Subject: Small benchtop centrifuge for sample tubes

Hello,

We supply teaching and routine biology laboratories. They ask us for a personal centrifuge that each bench can have, so that people stop queuing for the big machine. It should spin twelve 1.5 or 2 mL tubes, which are 10.8 mm across under a 13 mm rim, at no less than 10,000 x g at the tips. Some users fit spin columns, whose 13 mm heads stand up to 9 mm above the tube's seat. Speeds down to 1,000 rpm are needed too, and it should reach full speed, and stop again, within 20 s each.

Bench space is short: at most 270 mm deep, 250 mm wide and 140 mm high when shut, and 280 mm high when open, because there are shelves above. One person should be able to carry it, so 5 kg at most.

People will forget the balancing tube. With one 2.5 g tube missing, the machine must stay where it is and stop by itself. The lid must stay locked while the rotor turns, also in a power cut and when somebody pulls up its front edge with 40 N. Afterwards staff must be able to get their samples out without power. Users often have tubes in one hand, so opening the lid should not need two.

Tubes leak. Whatever holds them must come out without tools and stand an autoclave at 121 °C for 20 minutes. The rest is wiped with 70% ethanol.

It runs on 230 V through a detachable cord with the usual IEC 60320 C13 connector, and must meet IEC 61010-2-020. We expect to sell 20,000 a year and need a factory cost under 200 euros.

Regards,
Product manager, laboratory equipment

The designer's answer:

**What 10,000 x g asks of the rotor**

The tubes lie at 45°, mouths inward, in a solid rotor. Their tips then run at a radius of about 60 mm. At 13,400 rpm (1,403 rad/s) that gives 1,403² x 0.0598 / 9.81 = 12,000 x g. A swing-out rotor would pellet more evenly, but it needs twelve pivoting carriers. Each filled tube of 2.5 g, with its centre near 46 mm, pulls with 0.0025 x 1,403² x 0.046 = 226 N. Twelve loaded pivots do not suit a 200 euro machine.

The rotor is 127 mm across. Its rim runs at 89 m/s, so a plain ring of aluminium would carry 2,810 x 89² = 22 MPa. The bores raise that locally and leave thin walls: 1.5 mm outside each bore, 1.0 mm beneath it and 0.9 mm under the drill point. Casting would be cheaper, but a pore could cross such a wall. The rotor is therefore forged in 7075, hardened to T6, then turned, faceted, drilled, anodised and balanced.

**Fitting the drive under 140 mm**

A flat motor, 52 mm across and 20 mm high, stands partly inside the rotor's hollow. The shut machine is 126 mm high. An ordinary motor 45 mm long on the same mounts would lift everything by 25 mm, to 151 mm, which is over the limit.

The power supply and main board lie flat on the base under the bowl. The supply's top is at 43.1 mm and the bowl's underside at 45.5 mm. Moving the 51 mm deep supply behind the bowl would make the machine about 288 mm deep, against 270 allowed.

**When somebody forgets a tube**

One missing tube leaves 226 N turning with the rotor. With a rigidly mounted motor, that would shake a machine weighing only 33 N. Motor and rotor therefore float on three rubber mounts, 15 mm across and 25 mm high. Above their resonance, the floating kilogram turns about its own centre of mass, 2.5 x 46 / 1,000 = 0.12 mm off. At an estimated 5 N/mm for the three mounts, about 0.6 N reaches the base.

The resonance should lie near 700 rpm, below the lowest speed wanted; that is an estimate. An accelerometer among the main board's components cuts the drive on imbalance. At full speed the 0.6 N shakes the other 2.4 kg by at most 0.6 / 2.4 = 0.25 m/s², and less on feet that hold well, so its threshold must still be found by trial. Four suction feet hold the machine to the bench.

**A rotor that lifts off by hand**

The shaft carries a stainless cone with a 40° included angle, which lets go easily. A knurled M6 nut clamps the rotor on it. Finger-tight at 0.5 N m the nut presses with 0.5 / (0.2 x 0.006) = 420 N. With a friction of 0.15 at 8 mm radius, the seat holds 420 x 0.15 x 0.008 / sin 20° = 1.5 N m, over ten times the motor's 0.13 N m.

A thin steel lid covers the tubes. An O-ring in its knob snaps under a ball on the nut. Until it snaps, the lid stands about 4 mm high, and the main lid has only 1.5 mm of room above the knob, so it cannot latch. Rotor, nut and rotor lid are anodised aluminium, stainless steel and EPDM, chosen for the autoclave.

**A lid that stays locked without power**

A holding magnet would let go in a power cut. Instead a sprung steel hook enters an eye in a striker on the lid, and a solenoid only pulls it out. The hook stands straight above its pivot, so lifting the lid cannot turn it open. A 40 N pull at the front edge puts about 45 N on the hook, including the lid springs.

Two switches in series report that the striker is down and the latch is home. The main board drives the motor only while both do. In a power cut, a rod through a hole in the base lifts a pad on the latch's tail. The rod itself isn't in the model yet, and must be added to the parts supplied.

Two torsion springs raise the lid, so one press on a key is enough. Wound 84° when shut, they give 2 x 253 N mm/rad x 1.47 = 0.74 N m, against an estimated 0.5 N m of lid weight. A bought oil damper slows the swing.

**Bowl, spills and fragments**

The cost aim decides the bowl. A drawn steel bowl would need four legs and two hinge lugs welded on and aligned. One aluminium die casting includes them all, and at 20,000 a year it pays for its die. The lid's inner shell is die cast too, and its skirt reaches 4.4 mm into the bowl to close the way out for fragments. The rotor clears this skirt by 3.1 mm.

The bowl's rim rises through the housing's deck and is sealed there with an O-ring. A rubber hood sheds liquid from the motor, and a tray under the hinge drains to the outside.

**Skins, base and sheet parts**

Housing, lid shell and rear cover are injection moulded in flame-retardant PC-ABS, with walls of 2 to 2.5 mm, draft, and slides for the panel openings. The base is 4 mm galvanised steel. A moulded floor would be lighter, but the 5 kg limit leaves room for 1.2 kg of steel low down, where it steadies the machine. Base, motor plate, lock bracket, latch and striker are stamped, with holes kept clear of the bends. Cone, nut and knob are turned from bar.

**Bought parts and braking**

Motor, supply, solenoid, switches, damper, mounts, mains inlet and fuse holder are bought, which also serves the cost aim. To stop, the motor generates into a 15 ohm resistor screwed to the base. The loaded rotor stores an estimated 1,070 J. Over 14 s that averages up to 76 W, with more at the start, in a 25 W part, so a thermal cut-out guards it.

**Order of assembly**

Standoffs, earth studs, feet and mounts go into the base first, then the brake resistor. The cone is pressed and pinned on the shaft, the plate is screwed under the motor, and this unit goes on the mounts. Boards, lock and rear cover follow, then the bowl with its seal and hood. The housing comes down with its display already fitted. Rotor, nut and rotor lid go in next. The main lid comes last, held by the hinge pin.

**Check against the brief**

- Tubes: met; the bores are 11.0 mm. Spin columns: met for twelve at once, with 5 mm between head and rotor lid. At the full 9 mm height the middles of the heads lie 2 x 25.6 x sin 15° = 13.3 mm apart. In a 125 mm rotor, with the seats 1 mm further in, they would lie 12.8 mm apart, and 13 mm heads would touch their neighbours.
- 10,000 x g: met by geometry, 12,000 x g at 13,400 rpm; whether the motor holds that speed against the air drag is to be tested.
- 1,000 rpm: to be tested, as it depends on the mounts' resonance.
- 20 s up and down: to be tested; about 14 s each is estimated.
- Size: met, 237 x 226 x 126 mm shut against 270 x 250 x 140 mm, without the cord's connector, and 250 mm high open against 280 mm. The open lid needs nearly 50 mm behind the machine.
- Mass: met, 3.4 kg against 5 kg.
- Missing tube: to be tested, once the accelerometer's threshold is found.
- Locked while the rotor turns: to be tested; the main board holds the solenoid back until the motor's Hall sensors show standstill. Locked in a power cut: met by the hook, which then yields only to a tool, the release rod. 40 N on the lid: met by calculation; the pivot screw is stressed most, as 45 N x 8 mm on its 3.1 mm core give about 120 MPa. Even a class 4.8 screw yields only at 340 MPa, and the clamped bush takes part of the bending.
- Samples without power: met once the rod is supplied, but the machine must be tipped to reach the hole, and the rod also works while the rotor still turns. The instructions tell staff to wait first, and for how long: the lid hides the rotor, so its longest coasting time must still be measured.
- One-handed opening: met by spring torque; the speed is to be tested.
- Removal without tools: met. Autoclave and ethanol: to be tested. Bleach attacks the anodising, and the rotor lid is not aerosol-tight.
- 230 V and cord: met, with a C14 inlet.
- IEC 61010-2-020: to be tested, above all by bursting a rotor in the bowl.
- 200 euros: not costed. The single bowl casting, stamped parts and bought units serve it.

Many short spins in a row may trip the brake's cut-out, and the rotor then coasts down slowly. A stop every 28 s would bring 1,070 / 28 = 38 W, too much for the 25 W part, so the main board holds back the next start for 17 s after standstill. Stops from full speed then come at least 45 s apart and bring 1,070 / 45 = 24 W. That is only about 5% under the rating, on an estimated energy, and a warm case lowers the rating. The resistor's temperature at that pace must be worked out, and whether the cut-out stays closed is to be tested; if it opens, the pause must be longer or the resistor larger.

design.py (build123d, millimetres) builds the pieces and their assembly, and ends with product, the parts list, where each made piece names the folder of its shop programs. Its other words: bodies: what moves as one, the first standing still; joins: how the copies of a body hold; joints: a tree, each at 0 in the pose drawn; after: joints that move first; stops: copies that meet at the end of a range; loops: pins that close a linkage; followers: pushed along until they touch; springs: their two ends; order: each copy with the way it comes from, and how far; show: about six seconds of the product at work; along: threaded on before the wire is fixed; bends: pressed aside as the other moves; yearly: how many are made in a year; spec: the ratings, loads, sizes and flows of such a product; harnesses: wires and cables with their ends, holds and runs, cut to length. Part 1 of 2:

FILE: design.py
"""Benchtop microcentrifuge for 12 tubes of 1.5 or 2 mL. The rotor turns about z; the key panel faces -x, the hinge +x."""
from functools import cache
from math import comb, cos, hypot, radians, sin, tan

from build123d import *


# Dome. Control rows of its Bezier meridians: height, front, rear, half width.
CROWN = [(9.5, -131, 121, 113), (45, -129, 113, 111.5), (74, -104, 123, 106.5), (114, -85, 99, 87.5), (126, -36, 44, 38), (126, 4, 4, 0)]
SEAM = [(-104, 98, 30), (-79.5, 52, 43), (-55, 30, 72), (0, 30, 90)]  # Bezier points x, z and the angle of the normal
SEAM_GAP, WALL, DRAFT, SHUT_OFF, RIM_Z = 1.2, 2.5, 1, 3, CROWN[0][0]
REAR_X, LID_REAR_X, LID_CORNER = 86, 94, 6
DECK_Z, DECK_R, DECK_REAR_X, WELL_R = 65.4, 96.5, 67, 91.5  # deck under the lid
LOCK_SLOT, KERB_T, KERB_H = (13, 5), 1.5, 2.4  # a kerb keeps spills out of the striker's slot
LINER_Z, LID_PADS = 66, [(-80, 30), (-80, -30)]  # the lid shuts on two pads, and the cooling air leaves through the gap
HOUSING_SCREWS = [(x, s * y) for x, y in ((-48, 96), (70, 77)) for s in (1, -1)]

# Hinge
HINGE_X, HINGE_Z, PIN_D, LID_OPEN = 97.5, 55, 6, 80
PIN_SHANK, PIN_KNURL, PIN_FLAT = PIN_D - 0.1, PIN_D + 0.06, 2.4  # the pin turns with the lid, and its flat drives the damper
DAMPER_D, DAMPER_W, DAMPER_CORE, WING_T, WING_R = 12, 10, 9, 2, 10
BULGE_W, BULGE_TIP, SPLIT_GAP = 86, 106, 0.4
LUG_R, LUG_Y, LUG_W, ARM_Y, ARM_W, TAIL = 5.3, 23, 7, 31, 8, 2
NOTCH_X, NOTCH_W, TONGUE_X, STOP_X = 79, 72.5, 94, 89
COIL_WIRE, COIL_R, COIL_TURNS, COIL_PITCH, COIL_LEG, COIL_LEAN, COIL_PRELOAD = 1.5, 4.3, 7.5, 1.6, 12, 35, 84
COIL_Y, PIN_L = 12.2, BULGE_W - 1
FLAT_START = (PIN_L - DAMPER_W) / 2 - 1

# Key panel; places are right and up as the user sees them
PANEL_TILT, PANEL_FOOT = 18, -27
PANEL = Plane((-112.5, 0, 46), x_dir=(0, -1, 0), z_dir=(-cos(radians(PANEL_TILT)), 0, sin(radians(PANEL_TILT))))
LCD_V, LCD_SIZE, WINDOW = 7, (50, 20, 3.8), (44, 13)
KEYS = [(12, -12), (0, -12), (-12, -12), (-28, -7), (-28, -17), (28, -7), (28, -17)]  # start, open, short, time, speed
KEY_HOLE, KEY_TRAVEL, FOIL_T = 9.6, 0.3, 0.125
DISPLAY_SIZE, DISPLAY_V, DISPLAY_DEPTH = (72, 42), -2.5, 7
DISPLAY_PILOT = (1.8, 5.5)
DISPLAY_SCREWS = [(s * u, v) for u, v in ((30, 6), (19.5, -19)) for s in (1, -1)]

# Rear cover
COVER_X, COVER_T, COVER_FLOOR, COVER_W, COVER_LIP, SOCKET_Z = 83, 2, 37, 92, 3, 24.5
COVER_BACK = [(COVER_X - COVER_T + 0.15, COVER_FLOOR + COVER_T), (COVER_X - COVER_T - 0.15, RIM_Z)]
COVER_SCREWS, DRAINS, TRAY_Y = [(91.5, s * LUG_Y) for s in (1, -1)], [(92, s * 37) for s in (1, -1)], 40.3
INLET_PINS, SWITCH_TAB, FUSE_TAB = [(-7, -2), (7, -2), (0, 2)], 4, 3.5  # live, neutral, earth
INLET_HOLE, SWITCH_HOLE, FUSE_HOLE, FUSE_FLATS, SWITCH_Y, FUSE_Y = (27.2, 20), (13, 19.2), 12.6, 11.8, 27, -27

# Inside the bought mains switch, a sprung plunger in the rocker snaps over the contact blade's ridge, and bridges blade and fixed contact
ROCKER_THROW, TRUNNION_D, LEDGE_Z, SWITCH_FLOOR = 20, 2, -2.7, -10
TERMINAL_W, TERMINAL_T, TERMINAL_END, RIDGE_Z, RIDGE_SLOPE = 4.8, 0.8, -17, -7.9, 20  # 4.8 x 0.8 tabs for spade terminals
ROCKER_SPRING = dict(wire=0.35, outer=2.4, rate=2.9, free_length=5.3, fitted_length=4)
SPRING_SEAT, NOSE_R = -1.5, 1.25
SPRING_END = SPRING_SEAT + ROCKER_SPRING["fitted_length"]
NOSE_REACH = (-RIDGE_Z * cos(radians(RIDGE_SLOPE)) - TERMINAL_T / 2 - NOSE_R) / cos(radians(RIDGE_SLOPE + ROCKER_THROW / 2))

# Feet, and the base with what stands on it
FEET = [(x, s * y) for x, y in ((-100.5, 43), (54.5, 89)) for s in (1, -1)]
CUP_D, FOOT_HOLE = 26.5, 6
BASE_Z, BASE_T, BASE_REAR_X = RIM_Z, 4, 80.5
BASE_TOP = BASE_Z + BASE_T
EARTHS = [(62, 50), (62, -50)]  # a stud each for the inlet and the motor
RELEASE_AT, TIE_AT = (-91, -19.5), (45, 19)  # hole for the release rod; tie bridge for the mains wires
TIE_HOLES = [(TIE_AT[0] + s * 5.5, TIE_AT[1]) for s in (1, -1)]
BRAKE_AT, BRAKE_PITCH, BRAKE_ENDS, BRAKE_FOOT = (-70, 62), (18.3, 19.8), 25.5, 2  # aluminium-clad 25 W resistor
BRAKE_SCREWS = [(BRAKE_AT[0] + s * BRAKE_PITCH[0] / 2, BRAKE_AT[1] - s * BRAKE_PITCH[1] / 2) for s in (1, -1)]
CUT_OUT_TAB, CUT_OUT_END = 0.5, 18  # the thermal cut-out lies on its foot, under the first screw
BOARD_T, BOARD_Z = 1.6, BASE_Z + 8
SUPPLY_AT, SUPPLY_SIZE, SUPPLY_PITCH, SUPPLY_PLUG = (0, 57), (76.2, 50.8), (69.85, 44.45), 32  # 2 x 3 inch open frame
INSULATOR_T = 0.25
MAIN_AT, MAIN_SIZE, MAIN_PITCH = (-2, -69), (84, 48), (76, 40)
STANDOFFS = [(x + i * a / 2, y + j * b / 2) for (x, y), (a, b) in ((SUPPLY_AT, SUPPLY_PITCH), (MAIN_AT, MAIN_PITCH)) for i in (1, -1) for j in (1, -1)]

# Drive. A flat motor stands high in the rotor's hollow, so that the spinning parts' polar inertia is over 1.2 x the
# tilting inertia of all that floats: there is no tilting critical speed, and the swaying one lies under the lowest set speed
MOUNT_R, MOUNT_D, MOUNT_H, MOUNT_THREAD, MOUNT_ANGLE, PLATE_T = 32, 15, 25, 7, 30, 2
MOTOR_D, MOTOR_H, MOTOR_SCREW_R, MOTOR_LEAD_R, SHAFT_D, SHAFT_TIGHT = 52, 20, 19, 21, 8, 0.012  # the shaft's lower end is backed while the cone is pressed on
PLATE_Z = BASE_TOP + MOUNT_H
MOTOR_Z = PLATE_Z + PLATE_T
HOOD_R, HOOD_T, HOOD_GRIP, HOOD_TIGHT = 37, 1.5, 4, 0.4
CONE_Z, CONE_D, CONE_TAPER, CONE_BORE, CROSS_PIN_Z = 61, 20, 2 * tan(radians(20)), 10.5, 66.5  # seats at any angle; finger-tight it carries ten times the motor's torque
CROSS_PIN, CROSS_FIT = (3, 16), 2.97  # keys the cone to the shaft; its ends lie under the seat
STUD_D, STUD_PITCH, STUD_TURNS = 6, 1, 6  # right-handed; the rotor runs counter-clockwise, so that its drag tightens the nut

# Rotor, with the standard 11.0 hole for 1.5 and 2 mL tubes and a flat facet for their 13 rim
PLACES, BORE_D, BORE_DEPTH, BORE_ANGLE, BORE_R, BORE_Z, LEAD_IN = 12, 11, 37, 45, 32, 84, 12  # the 13 heads of twelve spin columns just clear each other
ROTOR_Z, ROTOR_R, SEAT_Z, FLOOR_Z = 52.7, 63.5, 65, 77
LIP_Z, LIP_R, LIP_H, LIP_SLOPE = 92, 45, 2.2, tan(radians(20))  # the lip's taper centres the rotor lid
ROTOR_UNDER = [(54.1, ROTOR_Z), (41.8, SEAT_Z), (CONE_D / 2, SEAT_Z), (CONE_D / 2 - (FLOOR_Z - SEAT_Z) * CONE_TAPER / 2, FLOOR_Z)]
ROTOR_DISH = [(39.7, LIP_Z), (26, FLOOR_Z + 1.3), (26, FLOOR_Z)]
CAP_Z = LIP_Z - LIP_H
ROTOR_SIDE = [(LIP_R - LIP_H * LIP_SLOPE, LIP_Z), (LIP_R, CAP_Z), (LIP_R, CAP_Z - 1.5), (42, 83.9), (ROTOR_R, 62.4), (ROTOR_R, 57.2), (59, ROTOR_Z)]
NUT_D, NUT_H, NUT_BOSS_D, NUT_BOSS_H, NUT_TAP, NUT_DRILL, POST_D, BALL_D, BALL_Z = 28, 8, 15, 13, 9.2, 11, 4, 5.6, 18
NUT_RING, NUT_RECESS = (13, 2), (16.8, 1.6)  # an O-ring in the nut's face keeps the seat pressed and the nut from turning
CAP_T, CAP_RISE, CAP_HOLE = 0.6, 10.2, 12.05
RING, RING_GROOVE, RING_LIP, RING_DROP = (4, 2), (9, 2.3), 1.2, 1.8  # the catch ring stays stretched under the ball, and pulls the rotor lid down
RING_Z = FLOOR_Z + BALL_Z - RING_DROP
KNOB_Z = RING_Z - RING[1] / 2 - RING_LIP
KNOB_STEM = CAP_Z + CAP_RISE + CAP_T - KNOB_Z
KNOB, KNOB_BORE = [(5.5, 0), (6, 0.5), (6, KNOB_STEM), (7, KNOB_STEM), (7, 13), (9, 16), (9, 17.5), (8, 18.5)], (6, 6.5)

# Chamber and lid liner. The bowl's rim rises through the deck, sealed by an O-ring, and the liner's skirt enters it
BOWL_Z, BOWL_T, BOWL_R, BOWL_INSIDE, COLLAR_R = 45.5, 3, 74.5, 69.5, 30
SEAL, SEAL_GAP, SEAL_Z, GLAND_H = (146, 2), 1.6, 61.5, 2.6
RIM_R = (sum(SEAL) - SEAL_GAP) / 2
FRONT_LEGS, REAR_LEGS = [(-62, 24), (-62, -24)], [(47, 48), (47, -48)]
LINER_T, FLANGE_R, STEP_Z, SHELL_SCREW_R, SKIRT_Z, SKIRT_R = 3, 90, 91, 58.5, 61, (68.5, 69.7)
CEILING = KNOB_Z + KNOB[-1][1] + 1.5  # too low for a rotor lid that has not clicked
LINER = [(66.7, SKIRT_Z), (65.3, STEP_Z), (52, STEP_Z), (49.5, 104), (24, 105.5), (20, CEILING), (0, CEILING)]  # its inside

# Lid lock; places are y and z
LOCK_X, BRACKET_X, BRACKET_T, BRACKET_TOE = -83, -75, 2, -55
PIVOT_Z, LATCH_T, LATCH_OPEN, HOOK_Z, HOOK_TIP, HOOK_PLAY, JOURNAL_D, BUSH_D = 29, 2, 14, 53.3, -3.2, 0.8, 7.2, 11
LINK_Y, LINK_Z, LINK_PIN, COLLAR_Y, SOLENOID_Y, SOLENOID_SCREWS = 7, 43, (2.5, 10), 14.5, 24.5, (32, 47)
STOP_AT, RELEASE_Z, RELEASE_PAD = (-11, 23.7), 20, (14, 9)
SENSOR_T, SENSOR_PITCH, LEVER_L, LEVER_UP = 6.4, 9.5, 23, 10
STRIKER_T, STRIKER_W, STRIKER_TIP, EYE, PAD_Z, STRIKER_SCREWS, STRIKER_FOOT = 2, 10, 49.5, (5, 9), 72, (9.5, 16), 20
LATCH_SPRING = dict(wire=0.5, outer=8, active_coils=6, free_length=18, fitted_length=SOLENOID_Y - COLLAR_Y)

UP = (Align.CENTER, Align.CENTER, Align.MIN)
DOWN = (Align.CENTER, Align.CENTER, Align.MAX)
SLOPE = tan(radians(DRAFT))
BULGE_FOOT_W = BULGE_W + 2 * HINGE_Z * tan(radians(SHUT_OFF))
SOCKETS_W = BULGE_FOOT_W - 2 * WALL - 0.6
DOWNWARD = Rot(180, 0, 0)
TO_FRONT = Plane((0, 0, 0), x_dir=(0, 1, 0), z_dir=(-1, 0, 0)).location
TO_REAR = Plane.YZ.location
ALONG_Y = Rot(-90, 0, 0)
IN_SWITCH = Pos(COVER_X, SWITCH_Y, SOCKET_Z) * TO_REAR
ROCKER_STEM = Rot(180 - ROCKER_THROW / 2, 0, 0)  # switched off


def ring_of(radius, count, start):
    return [(radius * cos(a), radius * sin(a)) for k in range(count) for a in [radians(start + 360 * k / count)]]


MOUNTS, MOTOR_SCREWS = ring_of(MOUNT_R, 3, MOUNT_ANGLE), ring_of(MOTOR_SCREW_R, 3, MOUNT_ANGLE)
LEGS = [(x, y, BASE_TOP + BRACKET_T) for x, y in FRONT_LEGS] + [(x, y, BASE_TOP) for x, y in REAR_LEGS]
CHAMBER_THREADS = [(at, (4, 3.3, 9.5, 12)) for at in LEGS] + [((x, y, COVER_FLOOR + COVER_T), (3, 2.5, 7, 9)) for x, y in COVER_SCREWS]
SHELL_SCREWS = ring_of(SHELL_SCREW_R, 4, 45)
BORES = [Rot(0, 0, 360 * k / PLACES) * Pos(BORE_R, 0, BORE_Z) * Rot(0, -BORE_ANGLE, 0) for k in range(PLACES)]  # z points out of the mouth
# Two switches in series: the striker closes the first, and the link pin opens the second as soon as the latch leaves home
SENSORS = [Pos(BRACKET_X - SENSOR_T, -9, STRIKER_TIP - LEVER_UP) * TO_REAR,
           Pos(BRACKET_X - SENSOR_T, LINK_Y + LINK_PIN[0] / 2 + LEVER_UP, LINK_Z + 1 - LEVER_L / 2) * TO_REAR * Rot(0, 0, 90)]
SWITCH_SCREWS = [tuple((place * Pos(x, 0)).position)[1:] for place in SENSORS for x in (0, -SENSOR_PITCH)]


def turned(points):
    """A half section of (radius, z) points, revolved about z."""
    with BuildPart() as part:
        with BuildSketch(Plane.XZ):
            Polygon(*points, align=None)
        revolve(axis=Axis.Z)
    return part.part


def outline(points):
    with BuildSketch() as sketch:
        Polygon(*points, align=None)
    return sketch.sketch


def web(profile, y, width, widest, draft=DRAFT):
    """An upright wall with this side view, drafted up and down from the height where it is widest."""
    with BuildPart() as part:
        extrude(Plane.XZ.offset(-y) * profile, width, both=True)
        with BuildSketch(Plane.YZ):
            Polygon(*[(y + s * (width / 2 - tan(radians(draft)) * abs(h)), widest + s * h) for s in (1, -1) for h in (-70, 0, 70)], align=None)
        extrude(amount=150, both=True, mode=Mode.INTERSECT)
    return part.part


def drilled(d, depth):
    """The room that a twist drill leaves under z = 0."""
    return turned([(0, 0), (0, -depth - 0.3 * d), (d / 2, -depth), (d / 2, 0)])


def tapped(d, drill, thread, depth):
    """A blind hole above z = 0, tapped or reamed to d for part of its depth."""
    return turned([(0, 0), (d / 2, 0), (d / 2, thread), (drill / 2, thread), (drill / 2, depth), (0, depth + 0.3 * drill)])


def crown(t):
    return [sum(comb(5, k) * t**k * (1 - t) ** (5 - k) * row[i] for k, row in enumerate(CROWN)) for i in range(4)]


@cache
def dome(inset):
    """The smooth body that housing and lid share, this far under its skin."""
    sections = []
    for t in [k / 12 for k in range(-1, 12)]:
        z, front, rear, half = crown(t)
        rise, *runs = [abs(b - a) for a, b in zip(crown(t), crown(t + 0.001))]
        drop = inset * runs[2] / hypot(rise, runs[2])
        a, b, c = [(inset * hypot(rise, run) - drop * run) / rise for run in runs]
        oval = [((front + a + rear - b) / 2 + x * (rear - b - front - a) / 2, y * (half - c), z - drop) for x, y in ring_of(1, 16, 0)]
        sections.append(Face(Wire([Edge.make_spline(oval, periodic=True, parameters=list(range(17)))])))
    with BuildPart() as body:
        loft([*sections, Vertex(CROWN[-1][1], 0, CROWN[-1][0] - inset)])
    return body.part


def under_seam(lift):
    """All that lies under the lid's seam, shifted by lift."""
    points = [(x + lift * cos(radians(a)), z + lift * sin(radians(a))) for x, z, a in SEAM]
    with BuildPart() as part:
        with BuildSketch(Plane.XZ):
            with BuildLine():
                Bezier(*points)
                Polyline(points[-1], (200, points[-1][1]), (200, -50), (-200, -50), (-200, points[0][1]), points[0])
            make_face()
        extrude(amount=200, both=True)
    return part.part


def rear_plane(x):
    return Plane((x, 0, RIM_Z), z_dir=(1, 0, SLOPE))


@cache
def housing_form(inset):
    """The housing as a solid, this far under its skin. Inner forms run out through the bottom and the rear opening."""
    top, split_z = DECK_Z - inset, HINGE_Z + SPLIT_GAP / 2
    with BuildPart() as drum:
        with Locations((0, 0, 20)):
            Cone(DECK_R - inset, DECK_R - inset - 2 * SLOPE * (top - 20), top - 20, align=UP)
        split(bisect_by=rear_plane(DECK_REAR_X + 1 - inset), keep=Keep.BOTTOM)
    with BuildSketch() as bulge:
        with BuildLine():
            nose = Bezier((HINGE_X - 4, top), (HINGE_X + 3 - 0.6 * inset, top), (BULGE_TIP - 1.2 - inset, 61 - 0.5 * inset), (BULGE_TIP - inset, split_z))
            rear = [(BULGE_TIP - inset, 0), (50, 0)] if inset else [(REAR_X + 0.6, split_z), (REAR_X, RIM_Z), (50, RIM_Z)]
            Polyline(nose @ 1, *rear, (50, top), nose @ 0)
        make_face()
    with BuildPart() as form:
        add(dome(inset))
        add(under_seam(-SEAM_GAP / 2 - inset), mode=Mode.INTERSECT)
        split(bisect_by=Plane.XY.offset(RIM_Z - inset))
        split(bisect_by=rear_plane(REAR_X - inset), keep=Keep.BOTTOM)
        with BuildSketch(Plane(PANEL.origin, x_dir=PANEL.y_dir, z_dir=PANEL.x_dir)):  # flat for the keys, over a sill that drains
            foot = PANEL_FOOT - 0.6 * inset
            Polygon((foot, -inset), (45, -inset), (45, 30), (foot - 17, 30), align=None)
        extrude(amount=60, both=True, mode=Mode.SUBTRACT)
        with Locations((0, 0, top)):  # well for the liner's flange
            Cone(WELL_R + inset, WELL_R + inset + 1, 20, align=UP, rotation=(0, 0, 90), mode=Mode.SUBTRACT)
        add(drum.part)
        add(web(bulge.sketch, 0, BULGE_FOOT_W - 2 * inset, 0, SHUT_OFF))
    return form.part


def panel_holes():
    """Window and key holes, wide enough for the foil to flex. They run level through the leaning panel; up and down keys share a slot."""
    with BuildPart() as holes:
        with BuildSketch(PANEL):
            with Locations((0, LCD_V)):
                RectangleRounded(*WINDOW, 1.5)
            for column in sorted({u for u, _ in KEYS}):
                rows = [v for u, v in KEYS if u == column]
                with Locations((column, sum(rows) / len(rows) - 0.4)):
                    SlotCenterToCenter(max(rows) - min(rows) + 0.8, KEY_HOLE, rotation=90)
        extrude(amount=WALL + 0.5, dir=(1, 0, 0), both=True)
    return holes.part


def pin_room(d, length):
    return Solid.make_cylinder(d / 2, length, Plane((HINGE_X, -length / 2, HINGE_Z), z_dir=(0, 1, 0)))


def housing_moulding():
    with BuildPart() as inner:  # bosses
        for x, y in HOUSING_SCREWS:
            with Locations((x, y, BASE_TOP)):
                Cone(3.5, 3.9, 30, align=UP)
            with BuildSketch(Plane((x, y, BASE_TOP + 1), x_dir=(x, y, 0), z_dir=(0, 0, 1))):
                Rectangle(12, 1.1, align=(Align.MIN, Align.CENTER))
            extrude(amount=28, taper=-0.6)
        for u, v in DISPLAY_SCREWS:
            side = [PANEL.from_local_coords((u, v + a, b)) for a, b in ((-2.5, -1), (-2.5, -DISPLAY_DEPTH), (2.5, -DISPLAY_DEPTH), (20.5, -1))]
            add(web(outline([(p.X, p.Z) for p in side]), -u, 4.8, side[-1].Z))
        add(housing_form(WALL / 2), mode=Mode.INTERSECT)
    with BuildPart() as housing:
        add(housing_form(0))
        add(housing_form(WALL), mode=Mode.SUBTRACT)
        add(inner.part)
        for x, y in HOUSING_SCREWS:
            with Locations((x, y, BASE_TOP)):
                Cone(1.45, 1.3, 20 if x < 0 else 13.5, align=UP, mode=Mode.SUBTRACT)
        gland, ceiling, low = RIM_R + SEAL_GAP, SEAL_Z + GLAND_H, SEAL_Z - 0.5  # collar round the bowl's rim, with a lead-in for the seal
        with Locations((0, 0, low)):
            Cone(gland + 1.55, gland + 1.6, WALL, align=UP)
        add(turned([(0, low), (gland + 0.5, low), (gland, low + 0.9), (gland, ceiling), (RIM_R + 0.4, ceiling), (RIM_R + 0.4, LINER_Z), (0, LINER_Z)]), mode=Mode.SUBTRACT)
        with BuildSketch(Plane((LOCK_X, 0, DECK_Z))):
            RectangleRounded(*LOCK_SLOT, 1.5)
            offset(amount=KERB_T)
        extrude(amount=KERB_H, taper=2)
        with BuildSketch(Plane((LOCK_X, 0, DECK_Z))) as slot:
            RectangleRounded(*LOCK_SLOT, 1.5)
        extrude(amount=KERB_H, taper=-2, mode=Mode.SUBTRACT)
        extrude(slot.sketch, -WALL, mode=Mode.SUBTRACT)
        with Locations(*[(x, y, DECK_Z) for x, y in LID_PADS]):
            Cone(3.3, 3, LINER_Z - DECK_Z, align=UP)
        with Locations((NOTCH_X, 0, HINGE_Z)):
            Box(40, NOTCH_W, 20, align=(Align.MIN, Align.CENTER, Align.MIN), mode=Mode.SUBTRACT)
        add([pin_room(PIN_D + 0.6, 100), panel_holes()], mode=Mode.SUBTRACT)
    return housing.part


def make_housing():
    with BuildPart() as housing:
        add(housing_moulding())
        add([BEHIND_PANEL * Pos(u, v) * DOWNWARD * drilled(*DISPLAY_PILOT) for u, v in DISPLAY_SCREWS], mode=Mode.SUBTRACT)
    return housing.part


@cache
def lid_form(inset):
    with BuildPart() as form:
        add(dome(inset))
        split(bisect_by=Plane.XY.offset(20 - inset))
        split(bisect_by=rear_plane(LID_REAR_X - inset), keep=Keep.BOTTOM)
        back = form.faces().filter_by(GeomType.PLANE).sort_by(Axis.X)[-1]
        fillet(back.edges().filter_by(GeomType.BSPLINE), LID_CORNER - inset)
    return form.part


def hinge_arch(grow):
    """The opening in the lid's back that spans the hinge bulge."""
    with BuildPart() as arch:
        with BuildSketch(Plane.YZ.offset(80)):
            with Locations((0, LINER_Z + LINER_T + 1.5 + grow)):
                Trapezoid(BULGE_W + 9 + 2 * grow, 60, 90 - SHUT_OFF, align=(Align.CENTER, Align.MAX))
            fillet(vertices().group_by(Axis.Y)[-1], 4 + grow)
        extrude(amount=40)
    return arch.part


def make_lid_shell():
    with BuildPart() as bosses:
        with Locations(*[(x, y, STEP_Z + LINER_T) for x, y in SHELL_SCREWS]):
            Cone(2.9, 3.3, 30, align=UP)
        add(lid_form(WALL / 2), mode=Mode.INTERSECT)
    with BuildPart() as shell:
        add(lid_form(0))
        add([lid_form(WALL), under_seam(SEAM_GAP / 2), hinge_arch(0)], mode=Mode.SUBTRACT)
        add(bosses.part)
        for x, y in SHELL_SCREWS:
            with Locations((x, y, STEP_Z + LINER_T)):
                Cone(1.25, 1.1, 14.5 if x < 0 else 17.5, align=UP, mode=Mode.SUBTRACT)
    return shell.part


def make_rear_cover():
    top, floor = HINGE_Z - SPLIT_GAP / 2, COVER_FLOOR + COVER_T
    outside = [(COVER_X, COVER_FLOOR - 0.1), (HINGE_X, COVER_FLOOR + 0.1), (BULGE_TIP - 1.4, 50.5), (BULGE_TIP, top), (COVER_X, top)]
    inside = [(70, floor), (HINGE_X - 1.2, floor), (BULGE_TIP - 3.3, 51.3), (BULGE_TIP - COVER_T, top), (70, top)]
    with BuildPart() as cover:
        with BuildSketch(Plane.XZ):
            lip = [(COVER_X, floor), (COVER_X - 0.1, floor + COVER_LIP), (COVER_X - COVER_T + 0.25, floor + COVER_LIP)]  # keeps spills off the mains terminals
            Polygon((COVER_X, RIM_Z), *outside[:2], inside[1], *lip, *COVER_BACK, align=None)
        extrude(amount=COVER_W / 2, both=True)
        tray_end = outline([(COVER_X - 1, floor), (REAR_X + 2.5, floor), (REAR_X + 2, floor + COVER_LIP), (COVER_X - 1, floor + COVER_LIP)])
        add([web(tray_end, s * TRAY_Y, COVER_T, floor) for s in (1, -1)])
        with BuildSketch(Plane.YZ):  # fills the housing's rear opening; the ears lie behind its wall
            Trapezoid(SOCKETS_W, HINGE_Z, 90 - SHUT_OFF, align=(Align.CENTER, Align.MIN))
            Rectangle(COVER_W, SOCKET_Z, align=(Align.CENTER, Align.MIN))
        extrude(amount=BULGE_TIP, mode=Mode.INTERSECT)
        scoop = web(outline(outside), 0, BULGE_W, top) - web(outline(inside), 0, BULGE_W - 2 * COVER_T, top)
        add(scoop.split(Plane((REAR_X + 0.5 + SPLIT_GAP, 0, COVER_FLOOR), z_dir=(1, 0, -SLOPE))))
        crest, root, slot = HINGE_Z - DAMPER_D / 2 - 0.3, HINGE_Z - WING_R - 0.3, WING_T / 2 + 0.05  # two forked ribs hold the damper's wing
        fork = [(-6, floor), (-0.7, floor), (4.4, crest), (slot + 0.1, crest), (slot, root), (-slot, root), (-slot - 0.1, crest), (-4.4, crest)]
        add([web(outline([(HINGE_X + x, z) for x, z in fork]), s * (DAMPER_W / 2 - 2), 1.4, floor) for s in (1, -1)])
        with BuildSketch(Plane.YZ.offset(COVER_X)):
            with Locations((FUSE_Y, SOCKET_Z)):
                Circle(FUSE_HOLE / 2)
                Rectangle(FUSE_FLATS, FUSE_HOLE + 1, mode=Mode.INTERSECT)
            with Locations((0, SOCKET_Z)):
                RectangleRounded(*INLET_HOLE, 1)
            with Locations((SWITCH_Y, SOCKET_Z)):
                RectangleRounded(*SWITCH_HOLE, 0.5)
        extrude(amount=-4, mode=Mode.SUBTRACT)
        with Locations(*[(x, y, COVER_FLOOR) for x, y in COVER_SCREWS + DRAINS]):
            Cylinder(1.8, 3 * COVER_T, mode=Mode.SUBTRACT)
        add(pin_room(PIN_D + 0.6, 100), mode=Mode.SUBTRACT)
    return cover.part


def make_foot():
    """A suction cup, pressed nearly flat, with a head that snaps through the base."""
    r, neck = CUP_D / 2, FOOT_HOLE / 2
    with BuildPart() as foot:
        with BuildSketch(Plane.XZ):
            with BuildLine():
                Polyline((r - 1.5, 0), (r, 0), (r, 0.7))
                ThreePointArc((r, 0.7), (9.5, 3.9), (5.5, 5.8))
                Polyline((5.5, 5.8), (5.5, BASE_Z), (neck, BASE_Z), (neck, BASE_TOP), (neck + 0.8, BASE_TOP), (neck + 0.8, BASE_TOP + 0.8),
                         (neck - 1, BASE_TOP + 3.5), (0, BASE_TOP + 3.5), (0, 8), (1.8, 8), (2.2, 3))
                ThreePointArc((2.2, 3), (7, 2.2), (r - 1.5, 0))
            make_face()
        revolve(axis=Axis.Z)
    return foot.part


def make_base():
    _, front, rear, half = CROWN[0]
    with BuildPart() as base:
        with BuildSketch():
            with Locations(((front + rear) / 2, 0)):
                Ellipse((rear - front) / 2 - WALL - 1, half - WALL - 1)
            split(bisect_by=Plane.YZ.offset(BASE_REAR_X), keep=Keep.BOTTOM)
            fillet(vertices().group_by(Axis.X)[-1], 6)
            for d, places in ((FOOT_HOLE, FEET), (4.5, FRONT_LEGS + REAR_LEGS + HOUSING_SCREWS + MOUNTS + TIE_HOLES + [RELEASE_AT]), (4.2, STANDOFFS), (4, EARTHS), (3, BRAKE_SCREWS)):
                with Locations(*places):
                    Circle(d / 2, mode=Mode.SUBTRACT)
            with PolarLocations(19, 6):  # air inlet
                SlotOverall(18, 4, mode=Mode.SUBTRACT)
        extrude(amount=BASE_T)
    return base.part


def bowl_room(inset):
    """The ring-shaped room inside the chamber, grown by inset."""
    floor = BOWL_Z + BOWL_T - inset
    with BuildPart() as room:
        with BuildSketch(Plane.XZ):
            Polygon((COLLAR_R + 3 - inset, floor), (BOWL_INSIDE + inset, floor), (BOWL_INSIDE + 1.3 + inset, 70), (COLLAR_R + 1.5 - inset, 70), align=None)
            corners = vertices().group_by(Axis.Y)[0].sort_by(Axis.X)
            fillet(corners[1], 6 + inset)
            fillet(vertices().group_by(Axis.Y)[0].sort_by(Axis.X)[0], 2)
        revolve(axis=Axis.Z)
    return room.part


def on_hinge(radius, angle):
    return HINGE_X + radius * cos(radians(angle)), HINGE_Z + radius * sin(radians(angle))


def chamber_casting():
    seat = Vector(on_hinge(COIL_R + COIL_WIRE / 2, -90 - COIL_LEAN))  # the springs' fixed legs lie on a ramp through here
    ramp = [(seat.X - (z - seat.Y) / tan(radians(COIL_LEAN)), z) for z in (HINGE_Z + 0.8, HINGE_Z + 3)]
    stop = outline([(62, HINGE_Z), (STOP_X, HINGE_Z), (STOP_X - 0.1, HINGE_Z + 3), (STOP_X - 3, HINGE_Z + LUG_R), (62, HINGE_Z + LUG_R)])  # for the liner's tails
    lug_z = COVER_FLOOR + COVER_T
    with BuildSketch() as lug:
        over_lip = [(62, lug_z + COVER_LIP + 1), (COVER_X + 1, lug_z + COVER_LIP + 1), (COVER_X + 2, lug_z)]
        Polygon(*over_lip, (HINGE_X - 2.5, lug_z), on_hinge(LUG_R, -25), on_hinge(LUG_R, 90), (62, HINGE_Z + LUG_R), (61.5, HINGE_Z), align=None)
        with Locations((HINGE_X, HINGE_Z)):
            Circle(LUG_R)
    with BuildPart() as chamber:
        with BuildSketch(Plane.XZ):
            rim = [(BOWL_R - 0.2, SEAL_Z), (RIM_R + 0.03, SEAL_Z), (RIM_R - 0.06, DECK_Z - 0.8), (RIM_R - 0.5, DECK_Z)]
            Polygon((COLLAR_R, BOWL_Z), (BOWL_R - 0.4, BOWL_Z), (BOWL_R, HINGE_Z), *rim, (60, DECK_Z), (60, HINGE_Z), (COLLAR_R - 0.7, HINGE_Z), align=None)
            fillet(vertices().group_by(Axis.Y)[0].sort_by(Axis.X)[1], 9)
        revolve(axis=Axis.Z)
        with Locations(*LEGS):
            Cone(3.8, 4.5, 38, align=UP)
        for s in (1, -1):
            add(web(lug.sketch, s * LUG_Y, LUG_W, HINGE_Z))
            add(web(stop, s * (ARM_Y - 2), ARM_W + 4, HINGE_Z))
        with BuildSketch(Plane.XZ):
            Polygon((62, HINGE_Z), (ramp[0][0], HINGE_Z), *ramp, (62, HINGE_Z + 3), align=None)
        extrude(amount=LUG_Y, both=True)
        with Locations((0, BOWL_R + 0.1, HINGE_Z)):  # flat where the gate is trimmed
            Box(20, 3, 3, align=(Align.CENTER, Align.MAX, Align.CENTER))
        add(bowl_room(0), mode=Mode.SUBTRACT)
    return chamber.part


def make_chamber():
    with BuildPart() as chamber:
        add(chamber_casting())
        add([pin_room(PIN_D, 100), *[Pos(*at) * tapped(*sizes) for at, sizes in CHAMBER_THREADS]], mode=Mode.SUBTRACT)
    return chamber.part


def liner_room(grow):
    """The room under the liner, grown by this much."""
    with BuildPart() as room:
        with BuildSketch(Plane.XZ):
            Polygon(*LINER[:-1], *[(-r, z) for r, z in LINER[-2::-1]], align=None)
            fillet(vertices().filter_by(lambda v: v.Y > LINER_Z + 1), 3.5)
            if grow:
                offset(amount=grow, kind=Kind.INTERSECTION)
            split(bisect_by=Plane.YZ)
        revolve(axis=Axis.Z)
    return room.part


def liner_casting():
    with BuildSketch() as arm:
        Polygon((TONGUE_X, LINER_Z), (NOTCH_X + 1.5, LINER_Z), (HINGE_X - LUG_R - 0.1, HINGE_Z + 2), on_hinge(LUG_R, 180), on_hinge(LUG_R, 90), align=None)
        x, z = on_hinge(HINGE_X - STOP_X, 180 + LID_OPEN)  # the tail meets the chamber's stop here
        Polygon((x - 5 * SLOPE, z + 5), (x + TAIL * SLOPE, z - TAIL), (x + 2.4, z - TAIL), on_hinge(LUG_R, -25), align=None)
        with Locations((HINGE_X, HINGE_Z)):
            Circle(LUG_R)
    with BuildPart() as liner:
        add(liner_room(LINER_T))
        split(bisect_by=Plane.XY.offset(LINER_Z))
        with BuildSketch(Plane.XY.offset(LINER_Z)):
            Circle(FLANGE_R)
            Rectangle(TONGUE_X, 2 * ARM_Y + ARM_W, align=(Align.MIN, Align.CENTER))
        extrude(amount=LINER_T)
        fillet(liner.edges().filter_by(GeomType.CIRCLE).filter_by_position(Axis.Z, LINER_Z + 1, LINER_Z + 4).sort_by(SortBy.RADIUS)[0], 1.5)
        with Locations((0, 0, SKIRT_Z)):
            Cone(*SKIRT_R, LINER_Z - SKIRT_Z, align=UP)
        with BuildSketch(Plane.XY.offset(LINER_Z)):  # notch for the deck's kerb
            with Locations((LOCK_X - 3, 0)):
                RectangleRounded(24, LOCK_SLOT[1] + 2 * KERB_T + 2, 2.5)
        extrude(amount=LINER_T, mode=Mode.SUBTRACT)
        with BuildSketch(Plane.XY.offset(LINER_Z + LINER_T)):  # pad for the striker
            with Locations((LOCK_X - 4.5, 3)):
                RectangleRounded(23, STRIKER_FOOT - 3, 2, align=(Align.MIN, Align.MIN))
        extrude(amount=PAD_Z - LINER_Z - LINER_T, taper=3)
        add([web(arm.sketch, s * ARM_Y, ARM_W, LINER_Z) for s in (1, -1)])
        add(liner_room(0), mode=Mode.SUBTRACT)
        with Locations(*[(x, y, STEP_Z) for x, y in SHELL_SCREWS]):
            Cylinder(1.7, LINER_T, align=UP, mode=Mode.SUBTRACT)
    return liner.part


def make_liner():
    with BuildPart() as liner:
        add(liner_casting())
        add(pin_room(PIN_D, 100), mode=Mode.SUBTRACT)
        with Locations(*[(LOCK_X, y, PAD_Z) for y in STRIKER_SCREWS]):
            Cylinder(1.5, PAD_Z - LINER_Z, align=DOWN, mode=Mode.SUBTRACT)
    return liner.part


def make_lid_spring():
    """A torsion coil about z; both legs point to -y."""
    with BuildPart() as spring:
        with BuildLine():
            coil = Helix(COIL_PITCH, COIL_PITCH * COIL_TURNS, COIL_R)
            legs = [Line(coil @ 0 - (0, COIL_LEG, 0), coil @ 0), Line(coil @ 1, coil @ 1 - (0, COIL_LEG, 0))]
        with BuildSketch(Plane(legs[0] @ 0, z_dir=legs[0] % 0)):
            Circle(COIL_WIRE / 2)
        sweep(is_frenet=True)
    return spring.part


def pin_outline():
    """Radius and z from the knurled end, which grips in the lid's arm."""
    knurl, shank, step = PIN_KNURL / 2, PIN_SHANK / 2, PIN_L / 2 - ARM_Y + ARM_W / 2 - 1
    return [(0, 0), (knurl - 0.4, 0), (knurl, 0.4), (knurl, step - 0.3), (shank, step), (shank, PIN_L - 1), (shank - 0.5, PIN_L), (0, PIN_L)]


def make_hinge_pin():
    # The knurl is drawn plain
    with BuildPart() as pin:
        add(turned(pin_outline()))
        with Locations((-PIN_FLAT, 0, FLAT_START)):
            Box(PIN_D, PIN_D, PIN_L, align=(Align.MAX, Align.CENTER, Align.MIN), mode=Mode.SUBTRACT)
    return pin.part


def angle_section(t, a, b):
    """A sheet of thickness t bent square with inner radius t; its legs run a along x and b along y from the outer corner."""
    with BuildSketch() as section:
        Polygon((0, 0), (a, 0), (a, t), (t, t), (t, b), (0, b), align=None)
        fillet(vertices().sort_by_distance((t, t))[0], t)
        fillet(vertices().sort_by_distance((0, 0))[0], 2 * t)
    return section.sketch


def striker_blank(leg, foot):
    """The striker's outline and holes, its tip at y = -leg and its foot's end at y = foot."""
    with BuildSketch() as blank:
        with Locations((0, (foot - leg) / 2)):
            RectangleRounded(STRIKER_W, leg + foot, 1)
        with Locations((0, HOOK_Z - HOOK_PLAY - STRIKER_TIP + EYE[1] / 2 - leg)):
            RectangleRounded(*EYE, 1, mode=Mode.SUBTRACT)
        with Locations(*[(0, foot - STRIKER_FOOT + y) for y in STRIKER_SCREWS]):
            Circle(1.7, mode=Mode.SUBTRACT)
    return blank.sketch


def make_striker():
    """The origin is the outer corner of the bend; the leg hangs down, the foot runs along y."""
    leg, foot = PAD_Z + STRIKER_T - STRIKER_TIP, STRIKER_FOOT + STRIKER_T / 2
    with BuildPart() as striker:
        extrude(Plane(x_dir=(0, 1, 0), z_dir=(-1, 0, 0), origin=(0, 0, 0)) * angle_section(STRIKER_T, foot, leg), STRIKER_W / 2, both=True)
        for plane in (Plane.XY, Plane.XZ):
            extrude(plane * striker_blank(leg, foot), 40, both=True, mode=Mode.INTERSECT)
    return striker.part


def bracket_blank(foot):
    """The lock bracket's outline and holes; x is the product's y, y its z. The foot's end lies at y = foot."""
    with BuildSketch() as blank:
        Polygon((-31, foot), (31, foot), (31, 35), (53, 35), (53, 50), (18, 50), (18, 45), (-31, 45), align=None)
        fillet(vertices(), 2)
        for d, places in ((4.2, [(0, PIVOT_Z), STOP_AT]), (2, SWITCH_SCREWS), (3.4, [(y, LINK_Z) for y in SOLENOID_SCREWS]),
                          (4.5, [(y, foot + BRACKET_TOE - x) for x, y in FRONT_LEGS])):
            with Locations(*places):
                Circle(d / 2, mode=Mode.SUBTRACT)
    return blank.sketch


def make_bracket():
    """The origin is the outer corner of the bend; the wall stands up, the foot runs along x."""
    with BuildPart() as bracket:
        extrude(Plane.XZ * angle_section(BRACKET_T, BRACKET_TOE - BRACKET_X, 45), 60, both=True)
        extrude(Plane.YZ * Pos(0, -BASE_TOP) * bracket_blank(-20), 50, both=True, mode=Mode.INTERSECT)
        fillet(bracket.edges().filter_by(Axis.Z).group_by(Axis.X)[-1], 2)
        with Locations(*[(x - BRACKET_X, y) for x, y in FRONT_LEGS]):
            Hole(2.25)
    return bracket.part


def latch_blank(tab_end):
    """About its pivot: the hook straight above it, the tail for the stop to -x. The release pad's tab hangs from the tail to y = tab_end."""
    hook, link, tail = HOOK_Z - PIVOT_Z, LINK_Z - PIVOT_Z, STOP_AT[1] + 2 - PIVOT_Z
    left, right = RELEASE_AT[1] - RELEASE_PAD[1] / 2, RELEASE_AT[1] + RELEASE_PAD[1] / 2
    with BuildSketch() as blank:
        Polygon((left, tab_end), (right, tab_end), (right, tail), (0, tail), (7, 0), (11.5, 10), (11.5, 19), (8.5, hook + 7.5), (2.5, hook + 7.5),
                (HOOK_TIP, hook), (2.5, hook), (2.5, 5), (left, tail + 4.5), align=None)
        Circle(7.5)
        fillet(vertices().filter_by(lambda v: abs(v.Y - hook) > 1), 1.5)
        fillet(vertices().filter_by(lambda v: abs(v.Y - hook) < 0.1), 0.5)
        Circle(JOURNAL_D / 2 + 0.1, mode=Mode.SUBTRACT)
        with Locations((LINK_Y, link + 1.1)):
            SlotCenterToCenter(3, LINK_PIN[0] + 0.2, rotation=90, mode=Mode.SUBTRACT)
    return blank.sketch


def make_latch():
    corner = Plane((RELEASE_AT[1], RELEASE_Z - PIVOT_Z, LATCH_T), x_dir=(0, 0, -1), z_dir=(1, 0, 0))
    with BuildPart() as latch:
        extrude(latch_blank(-20), LATCH_T)
        with Locations((RELEASE_AT[1], corner.origin.Y + 2 * LATCH_T)):
            Box(2 * RELEASE_PAD[1], 20, 10, align=(Align.CENTER, Align.MAX, Align.CENTER), mode=Mode.SUBTRACT)
        extrude(corner * angle_section(LATCH_T, RELEASE_PAD[0], 3 * LATCH_T), RELEASE_PAD[1] / 2, both=True)
        fillet(latch.edges().filter_by(Axis.Y).group_by(Axis.Z)[0], 1.5)
    return latch.part


def make_bush():
    shoulder = BRACKET_X - LOCK_X - LATCH_T / 2 - 0.1
    return turned([(2.1, 0), (BUSH_D / 2, 0), (BUSH_D / 2, shoulder), (JOURNAL_D / 2, shoulder), (JOURNAL_D / 2, shoulder + LATCH_T + 0.3), (2.1, shoulder + LATCH_T + 0.3)])


def make_latch_spring():
    r = LATCH_SPRING["outer"] / 2
    return turned([(r, 0), (r, LATCH_SPRING["fitted_length"]), (r - LATCH_SPRING["wire"], LATCH_SPRING["fitted_length"]), (r - LATCH_SPRING["wire"], 0)])


def make_motor_plate():
    with BuildPart() as plate:
        with BuildSketch():
            with PolarLocations(MOUNT_R / 2, 3, MOUNT_ANGLE):
                SlotCenterToCenter(MOUNT_R, MOUNT_D)
            fillet(vertices().sort_by_distance((0, 0))[:3], 20)
            for d, places in ((10, [(0, 0)]), (4.5, MOUNTS), (3.4, MOTOR_SCREWS)):
                with Locations(*places):
                    Circle(d / 2, mode=Mode.SUBTRACT)
        extrude(amount=PLATE_T)
    return plate.part


def make_hood():
    """Stretched over the motor's top, it sheds spills over the bowl's collar; the cooling air passes under its brim."""
    hole, grip, t = CONE_D / 2 + 0.8, MOTOR_D / 2 - HOOD_TIGHT, HOOD_T
    return turned([(hole, 0), (grip, 0), (grip, 0.8 - HOOD_GRIP), (grip + 0.6, -HOOD_GRIP), (grip + t, -HOOD_GRIP), (grip + t + 0.2, 0), (HOOD_R, -t), (HOOD_R, 0),
                   (grip + t, t), (hole + t + 1, t), (hole + t, 2 * t), (hole, 2 * t)])


def cone_outline():
    """Radius and z from the stud's tip down: thread, relief, and a 40 degree seat that lets go."""
    r, stud, shoulder, tip = CONE_D / 2, STUD_D / 2, FLOOR_Z - 1.5, FLOOR_Z + NUT_RECESS[1] + STUD_TURNS * STUD_PITCH
    points = [(stud - 0.7, tip), (stud, tip - 0.7), (stud, FLOOR_Z + 0.5), (stud - 0.7, FLOOR_Z + 0.5), (stud - 0.7, shoulder),
              (r - (shoulder - SEAT_Z) * CONE_TAPER / 2, shoulder), (r, SEAT_Z), (r, CONE_Z)]
    return [(x, z - CONE_Z) for x, z in points]


def make_cone():
    with BuildPart() as cone:
        add(turned([(0, cone_outline()[0][1]), *cone_outline(), (0, 0)]))
        add(tapped(SHAFT_D, SHAFT_D - 0.2, CONE_BORE - 1, CONE_BORE - 0.4), mode=Mode.SUBTRACT)
        with Locations((0, 0, CROSS_PIN_Z - CONE_Z)):
            Cylinder(CROSS_FIT / 2, 30, rotation=(0, 90, 0), mode=Mode.SUBTRACT)
    return cone.part


def make_rotor():
    bore = drilled(BORE_D, BORE_DEPTH) + turned([(0, -LEAD_IN / 2), (LEAD_IN / 2 + 1, 1), (0, 1)])
    with BuildPart() as rotor:
        add(turned([*ROTOR_UNDER, *ROTOR_DISH[::-1], *ROTOR_SIDE]))
        with BuildSketch(Plane.XY.offset(LIP_Z)):
            RegularPolygon(BORE_R + LIP_Z - BORE_Z, PLACES, major_radius=False, rotation=180 / PLACES)
        extrude(amount=FLOOR_Z - LIP_Z, taper=BORE_ANGLE, mode=Mode.SUBTRACT)
        add([place * bore for place in BORES], mode=Mode.SUBTRACT)
    return rotor.part


def nut_outline():
    """Radius and z from the root of the ball down."""
    r, boss, post = NUT_D / 2, NUT_BOSS_D / 2, POST_D / 2
    return [(post, BALL_Z - (BALL_D**2 - POST_D**2) ** 0.5 / 2), (post, NUT_BOSS_H + 1), (post + 1, NUT_BOSS_H), (boss - 0.5, NUT_BOSS_H), (boss, NUT_BOSS_H - 0.5),
            (boss, NUT_H), (r - 1, NUT_H), (r, NUT_H - 1), (r, 1), (r - 1, 0)]


def make_nut():
    # The rim is knurled on the lathe and drawn plain
    with BuildPart() as nut:
        with BuildSketch(Plane.XZ):
            with BuildLine():
                side = Polyline(*nut_outline(), (0, 0), (0, BALL_Z + BALL_D / 2))
                ThreePointArc(side @ 0, (BALL_D / 2, BALL_Z), side @ 1)
            make_face()
        revolve(axis=Axis.Z)
        add(tapped(STUD_D, STUD_D - STUD_PITCH, NUT_TAP, NUT_DRILL), mode=Mode.SUBTRACT)
        Cylinder(NUT_RECESS[0] / 2, NUT_RECESS[1], align=UP, mode=Mode.SUBTRACT)
    return nut.part


def cap_form(grow):
    """What lies under the rotor lid's underside (grow 0) or upper side. Its rim is at z = 0."""
    rim, top = LIP_R + grow * hypot(1, LIP_SLOPE), CAP_RISE + grow
    with BuildPart() as form:
        with BuildSketch(Plane.XZ):
            Polygon((0, -10), (rim + 10 * LIP_SLOPE, -10), (rim - top * LIP_SLOPE, top), (0, top), align=None)
            fillet(vertices().sort_by_distance((rim, top))[0], 3 + grow)
        revolve(axis=Axis.Z)
    return form.part


def make_rotor_lid():
    with BuildPart() as lid:
        add(cap_form(CAP_T))
        add(cap_form(0), mode=Mode.SUBTRACT)
        split(bisect_by=Plane.XY)
        Cylinder(CAP_HOLE / 2, 30, mode=Mode.SUBTRACT)
    return lid.part


def make_knob():
    with BuildPart() as knob:
        add(turned([(0, 0), *KNOB, (0, KNOB[-1][1])]))
        add(DOWNWARD * drilled(*KNOB_BORE), mode=Mode.SUBTRACT)
        with Locations((0, 0, RING_LIP)):
            Cylinder(RING_GROOVE[0] / 2, RING_GROOVE[1], align=UP, mode=Mode.SUBTRACT)
    return knob.part


def make_foil():
    with BuildPart() as foil:
        with BuildSketch():
            with BuildLine():
                arch = Spline((38, PANEL_FOOT + 1.5), (35.5, 0), (23, 18), (0, 24), (-23, 18), (-35.5, 0), (-38, PANEL_FOOT + 1.5))
                Line(arch @ 1, arch @ 0)
            make_face()
            fillet(vertices(), 3)
        extrude(amount=FOIL_T)
    return foil.part


def make_insulator():
    """Lies on the base, under the supply's leads."""
    with BuildPart() as insulator:
        with BuildSketch():
            RectangleRounded(SUPPLY_SIZE[0] + 6, SUPPLY_SIZE[1] + 6, 4)
            with GridLocations(*SUPPLY_PITCH, 2, 2):
                Circle(2.4, mode=Mode.SUBTRACT)
        extrude(amount=INSULATOR_T)
    return insulator.part


def bare_board(size, holes, d):
    with BuildPart() as board:
        with BuildSketch():
            RectangleRounded(*size, 2)
            with Locations(*holes):
                Circle(d / 2, mode=Mode.SUBTRACT)
        extrude(amount=BOARD_T)
    return board.part


MAIN_HOLES = [(x - MAIN_AT[0], y - MAIN_AT[1]) for x, y in STANDOFFS[4:]]
DISPLAY_HOLES = [(u, v - DISPLAY_V) for u, v in DISPLAY_SCREWS]


def make_main_board():
    return bare_board(MAIN_SIZE, MAIN_HOLES, 3.2)


def make_display_board():
    return bare_board(DISPLAY_SIZE, DISPLAY_HOLES, 2.7)

# Bought parts

def screw(d, length, tapping=False):
    head, high = {2: (2, 1.6), 2.2: (2.1, 1.8), 2.9: (2.75, 2.4), 3: (2.8, 2.4), 3.5: (3.3, 2.9), 4: (4, 3.1)}[d]
    tip = [(0.1 * d, -length), (d / 2, 0.8 * d - length)] if tapping else [(0.38 * d, -length), (d / 2, 0.12 * d - length)]
    return turned([(0, -length), *tip, (d / 2, 0), (head, 0), (head, 0.45 * high), (0.6 * head, high), (0, high)])


def dowel(d, length):
    return turned([(0, 0), (0.4 * d, 0), (d / 2, d / 10), (d / 2, length - d / 10), (0.4 * d, length), (0, length)])


def sleeve(outer, bore, length):
    return turned([(bore / 2, 0), (outer / 2, 0), (outer / 2, length), (bore / 2, length)])


def o_ring(bore, cord):
    return Torus((bore + cord) / 2, cord / 2)


def hex_nut(locking):
    with BuildPart() as nut:
        with BuildSketch():
            RegularPolygon(3.5, 6, major_radius=False)
        extrude(amount=3.2)
        if locking:
            Cylinder(3.2, 5, align=UP)
        Hole(2)
    return nut.part


def blocks(*boxes):
    """Boxes (x, y, z of the middle of the underside, length, width, height) as one solid."""
    with BuildPart() as part:
        for x, y, z, *size in boxes:
            with Locations((x, y, z)):
                Box(*size, align=UP)
    return part.part


def make_motor():
    with BuildPart() as motor:
        add(sleeve(MOTOR_D, SHAFT_D + 0.06, MOTOR_H))
        chamfer(motor.edges().group_by(Axis.Z)[-1].sort_by(SortBy.RADIUS)[-1], 0.5)
        with Locations(*MOTOR_SCREWS):
            Cylinder(1.5, 6, align=UP, mode=Mode.SUBTRACT)
    return motor.part


def make_motor_shaft():
    with BuildPart() as shaft:
        Cylinder((SHAFT_D + SHAFT_TIGHT) / 2, CONE_Z + CONE_BORE - 1.5 - MOTOR_Z, align=UP)
        chamfer(shaft.edges().filter_by(GeomType.CIRCLE), 0.4)
        with Locations((0, 0, CROSS_PIN_Z - MOTOR_Z)):
            Cylinder(1.55, 10, rotation=(0, 90, 0), mode=Mode.SUBTRACT)
    return shaft.part


def make_mount():
    # Rubber and its two tapped steel ends as one solid
    with BuildPart() as mount:
        Cylinder(MOUNT_D / 2, MOUNT_H, align=UP)
        with Locations((0, 0, 0), (0, 0, MOUNT_H)):
            Cylinder(2, 2 * MOUNT_THREAD, mode=Mode.SUBTRACT)
    return mount.part


def make_damper():
    """The barrel, about z; its wing points to +y."""
    with BuildPart() as damper:
        Cylinder(DAMPER_D / 2, DAMPER_W)
        Box(WING_T, WING_R, DAMPER_W, align=(Align.CENTER, Align.MIN, Align.CENTER))
        Hole(DAMPER_CORE / 2 + 0.03)
    return damper.part


def make_damper_core():
    with BuildPart() as core:
        with BuildSketch():
            Circle(PIN_SHANK / 2 + 0.03)
            split(bisect_by=Plane.YZ.offset(-PIN_FLAT - 0.02))
        bore = extrude(amount=DAMPER_W, both=True, mode=Mode.PRIVATE)
        Cylinder(DAMPER_CORE / 2, DAMPER_W)
        add(bore, mode=Mode.SUBTRACT)
    return core.part


def make_supply():
    with BuildPart() as supply:
        add(bare_board(SUPPLY_SIZE, [(x - SUPPLY_AT[0], y - SUPPLY_AT[1]) for x, y in STANDOFFS[:4]], 3.3))
        add(blocks((0, 0, BOARD_T, 50, 46, 24), (SUPPLY_PLUG, 0, BOARD_T, 9, 12, 9), (-SUPPLY_PLUG, 0, BOARD_T, 9, 16, 9)))
    return supply.part


def make_brake():
    with BuildPart() as resistor:
        add(blocks((0, 0, 0, 27.3, 28, BRAKE_FOOT), (0, 0, 0, 27.3, 13.4, 14.8), (0, 0, 6.5, 2 * BRAKE_ENDS, 2, 2)))
        with Locations(*[(x - BRAKE_AT[0], y - BRAKE_AT[1]) for x, y in BRAKE_SCREWS]):
            Hole(1.6)
    return resistor.part


def make_cut_out():
    """The origin is under the hole in its tab."""
    return blocks((-2, 0, 0, 10, 6, CUT_OUT_TAB), (7 - CUT_OUT_END, 0, 0, 14, 6, 4)) - Cylinder(1.6, 4)


def make_inlet():
    """IEC 60320 C14: pins 4 x 2, 14 apart, the earth 4 off and longer. The panel's face is z = 0."""
    with BuildPart() as inlet:
        add(blocks((0, 0, 0, 30.5, 22.5, 2.5), (0, 0, -17, 26.4, 19.2, 17), *[(s * 13.4, 0, -COVER_T - 3, 1.4, 8, 3) for s in (1, -1)]))
        with BuildSketch(Plane.XY.offset(2.5)):
            Rectangle(24, 16)
            chamfer(vertices().group_by(Axis.Y)[-1], 4.5)
        extrude(amount=-17, mode=Mode.SUBTRACT)
        for (x, y), length in zip(INLET_PINS, (12, 12, 15)):
            add(blocks((x, y, -14.5, 2, 4, length), (x, y, -24, 0.8, 4.8, 7)))
    return inlet.part


def make_mains_switch():
    """The case. One ledge stops the rocker when off; the other stands just clear when on, and spares the contacts a hard push."""
    with BuildPart() as switch:
        add(blocks((0, 0, 0, 15, 21, 2), (0, 0, -11, 12.6, 18.6, 11), *[(0, s * 9.4, -COVER_T - 3, 6, 1.4, 3) for s in (1, -1)]))
        slots = [(0, y, TERMINAL_END, TERMINAL_W, TERMINAL_T, 10) for y in (SWITCH_TAB, -SWITCH_TAB)]
        add(blocks((0, 0, LEDGE_Z, 10.2, 17, 7), (0, 0, SWITCH_FLOOR, 10.2, 13, 10), *slots), mode=Mode.SUBTRACT)
        Cylinder(TRUNNION_D / 2 + 0.03, 12.6, rotation=(0, 90, 0), mode=Mode.SUBTRACT)
    return switch.part


def make_rocker():
    with BuildPart() as rocker:
        with BuildSketch(Plane.YZ):
            Polygon((-7.5, 0), (7.5, LEDGE_Z), (7.5, 2.5), (0, 3), (-6.5, 5), align=None)
        extrude(amount=5.05, both=True)
        Cylinder(TRUNNION_D / 2, 12.2, rotation=(0, 90, 0))
        with Locations(ROCKER_STEM * Pos(0, 0, SPRING_SEAT)):
            Cylinder(NOSE_R + 0.9, 7.2, align=UP)
            Cylinder(NOSE_R + 0.05, 10, align=UP, mode=Mode.SUBTRACT)
    return rocker.part


def make_rocker_spring():
    return sleeve(ROCKER_SPRING["outer"], ROCKER_SPRING["outer"] - 2 * ROCKER_SPRING["wire"], ROCKER_SPRING["fitted_length"])


def make_rocker_plunger():
    """Along z from the rocker's pivot."""
    with BuildPart() as plunger:
        with Locations((0, 0, NOSE_REACH)):
            Cylinder(NOSE_R, NOSE_REACH - SPRING_END, align=DOWN)
            Sphere(NOSE_R, 0, align=UP)
    return plunger.part
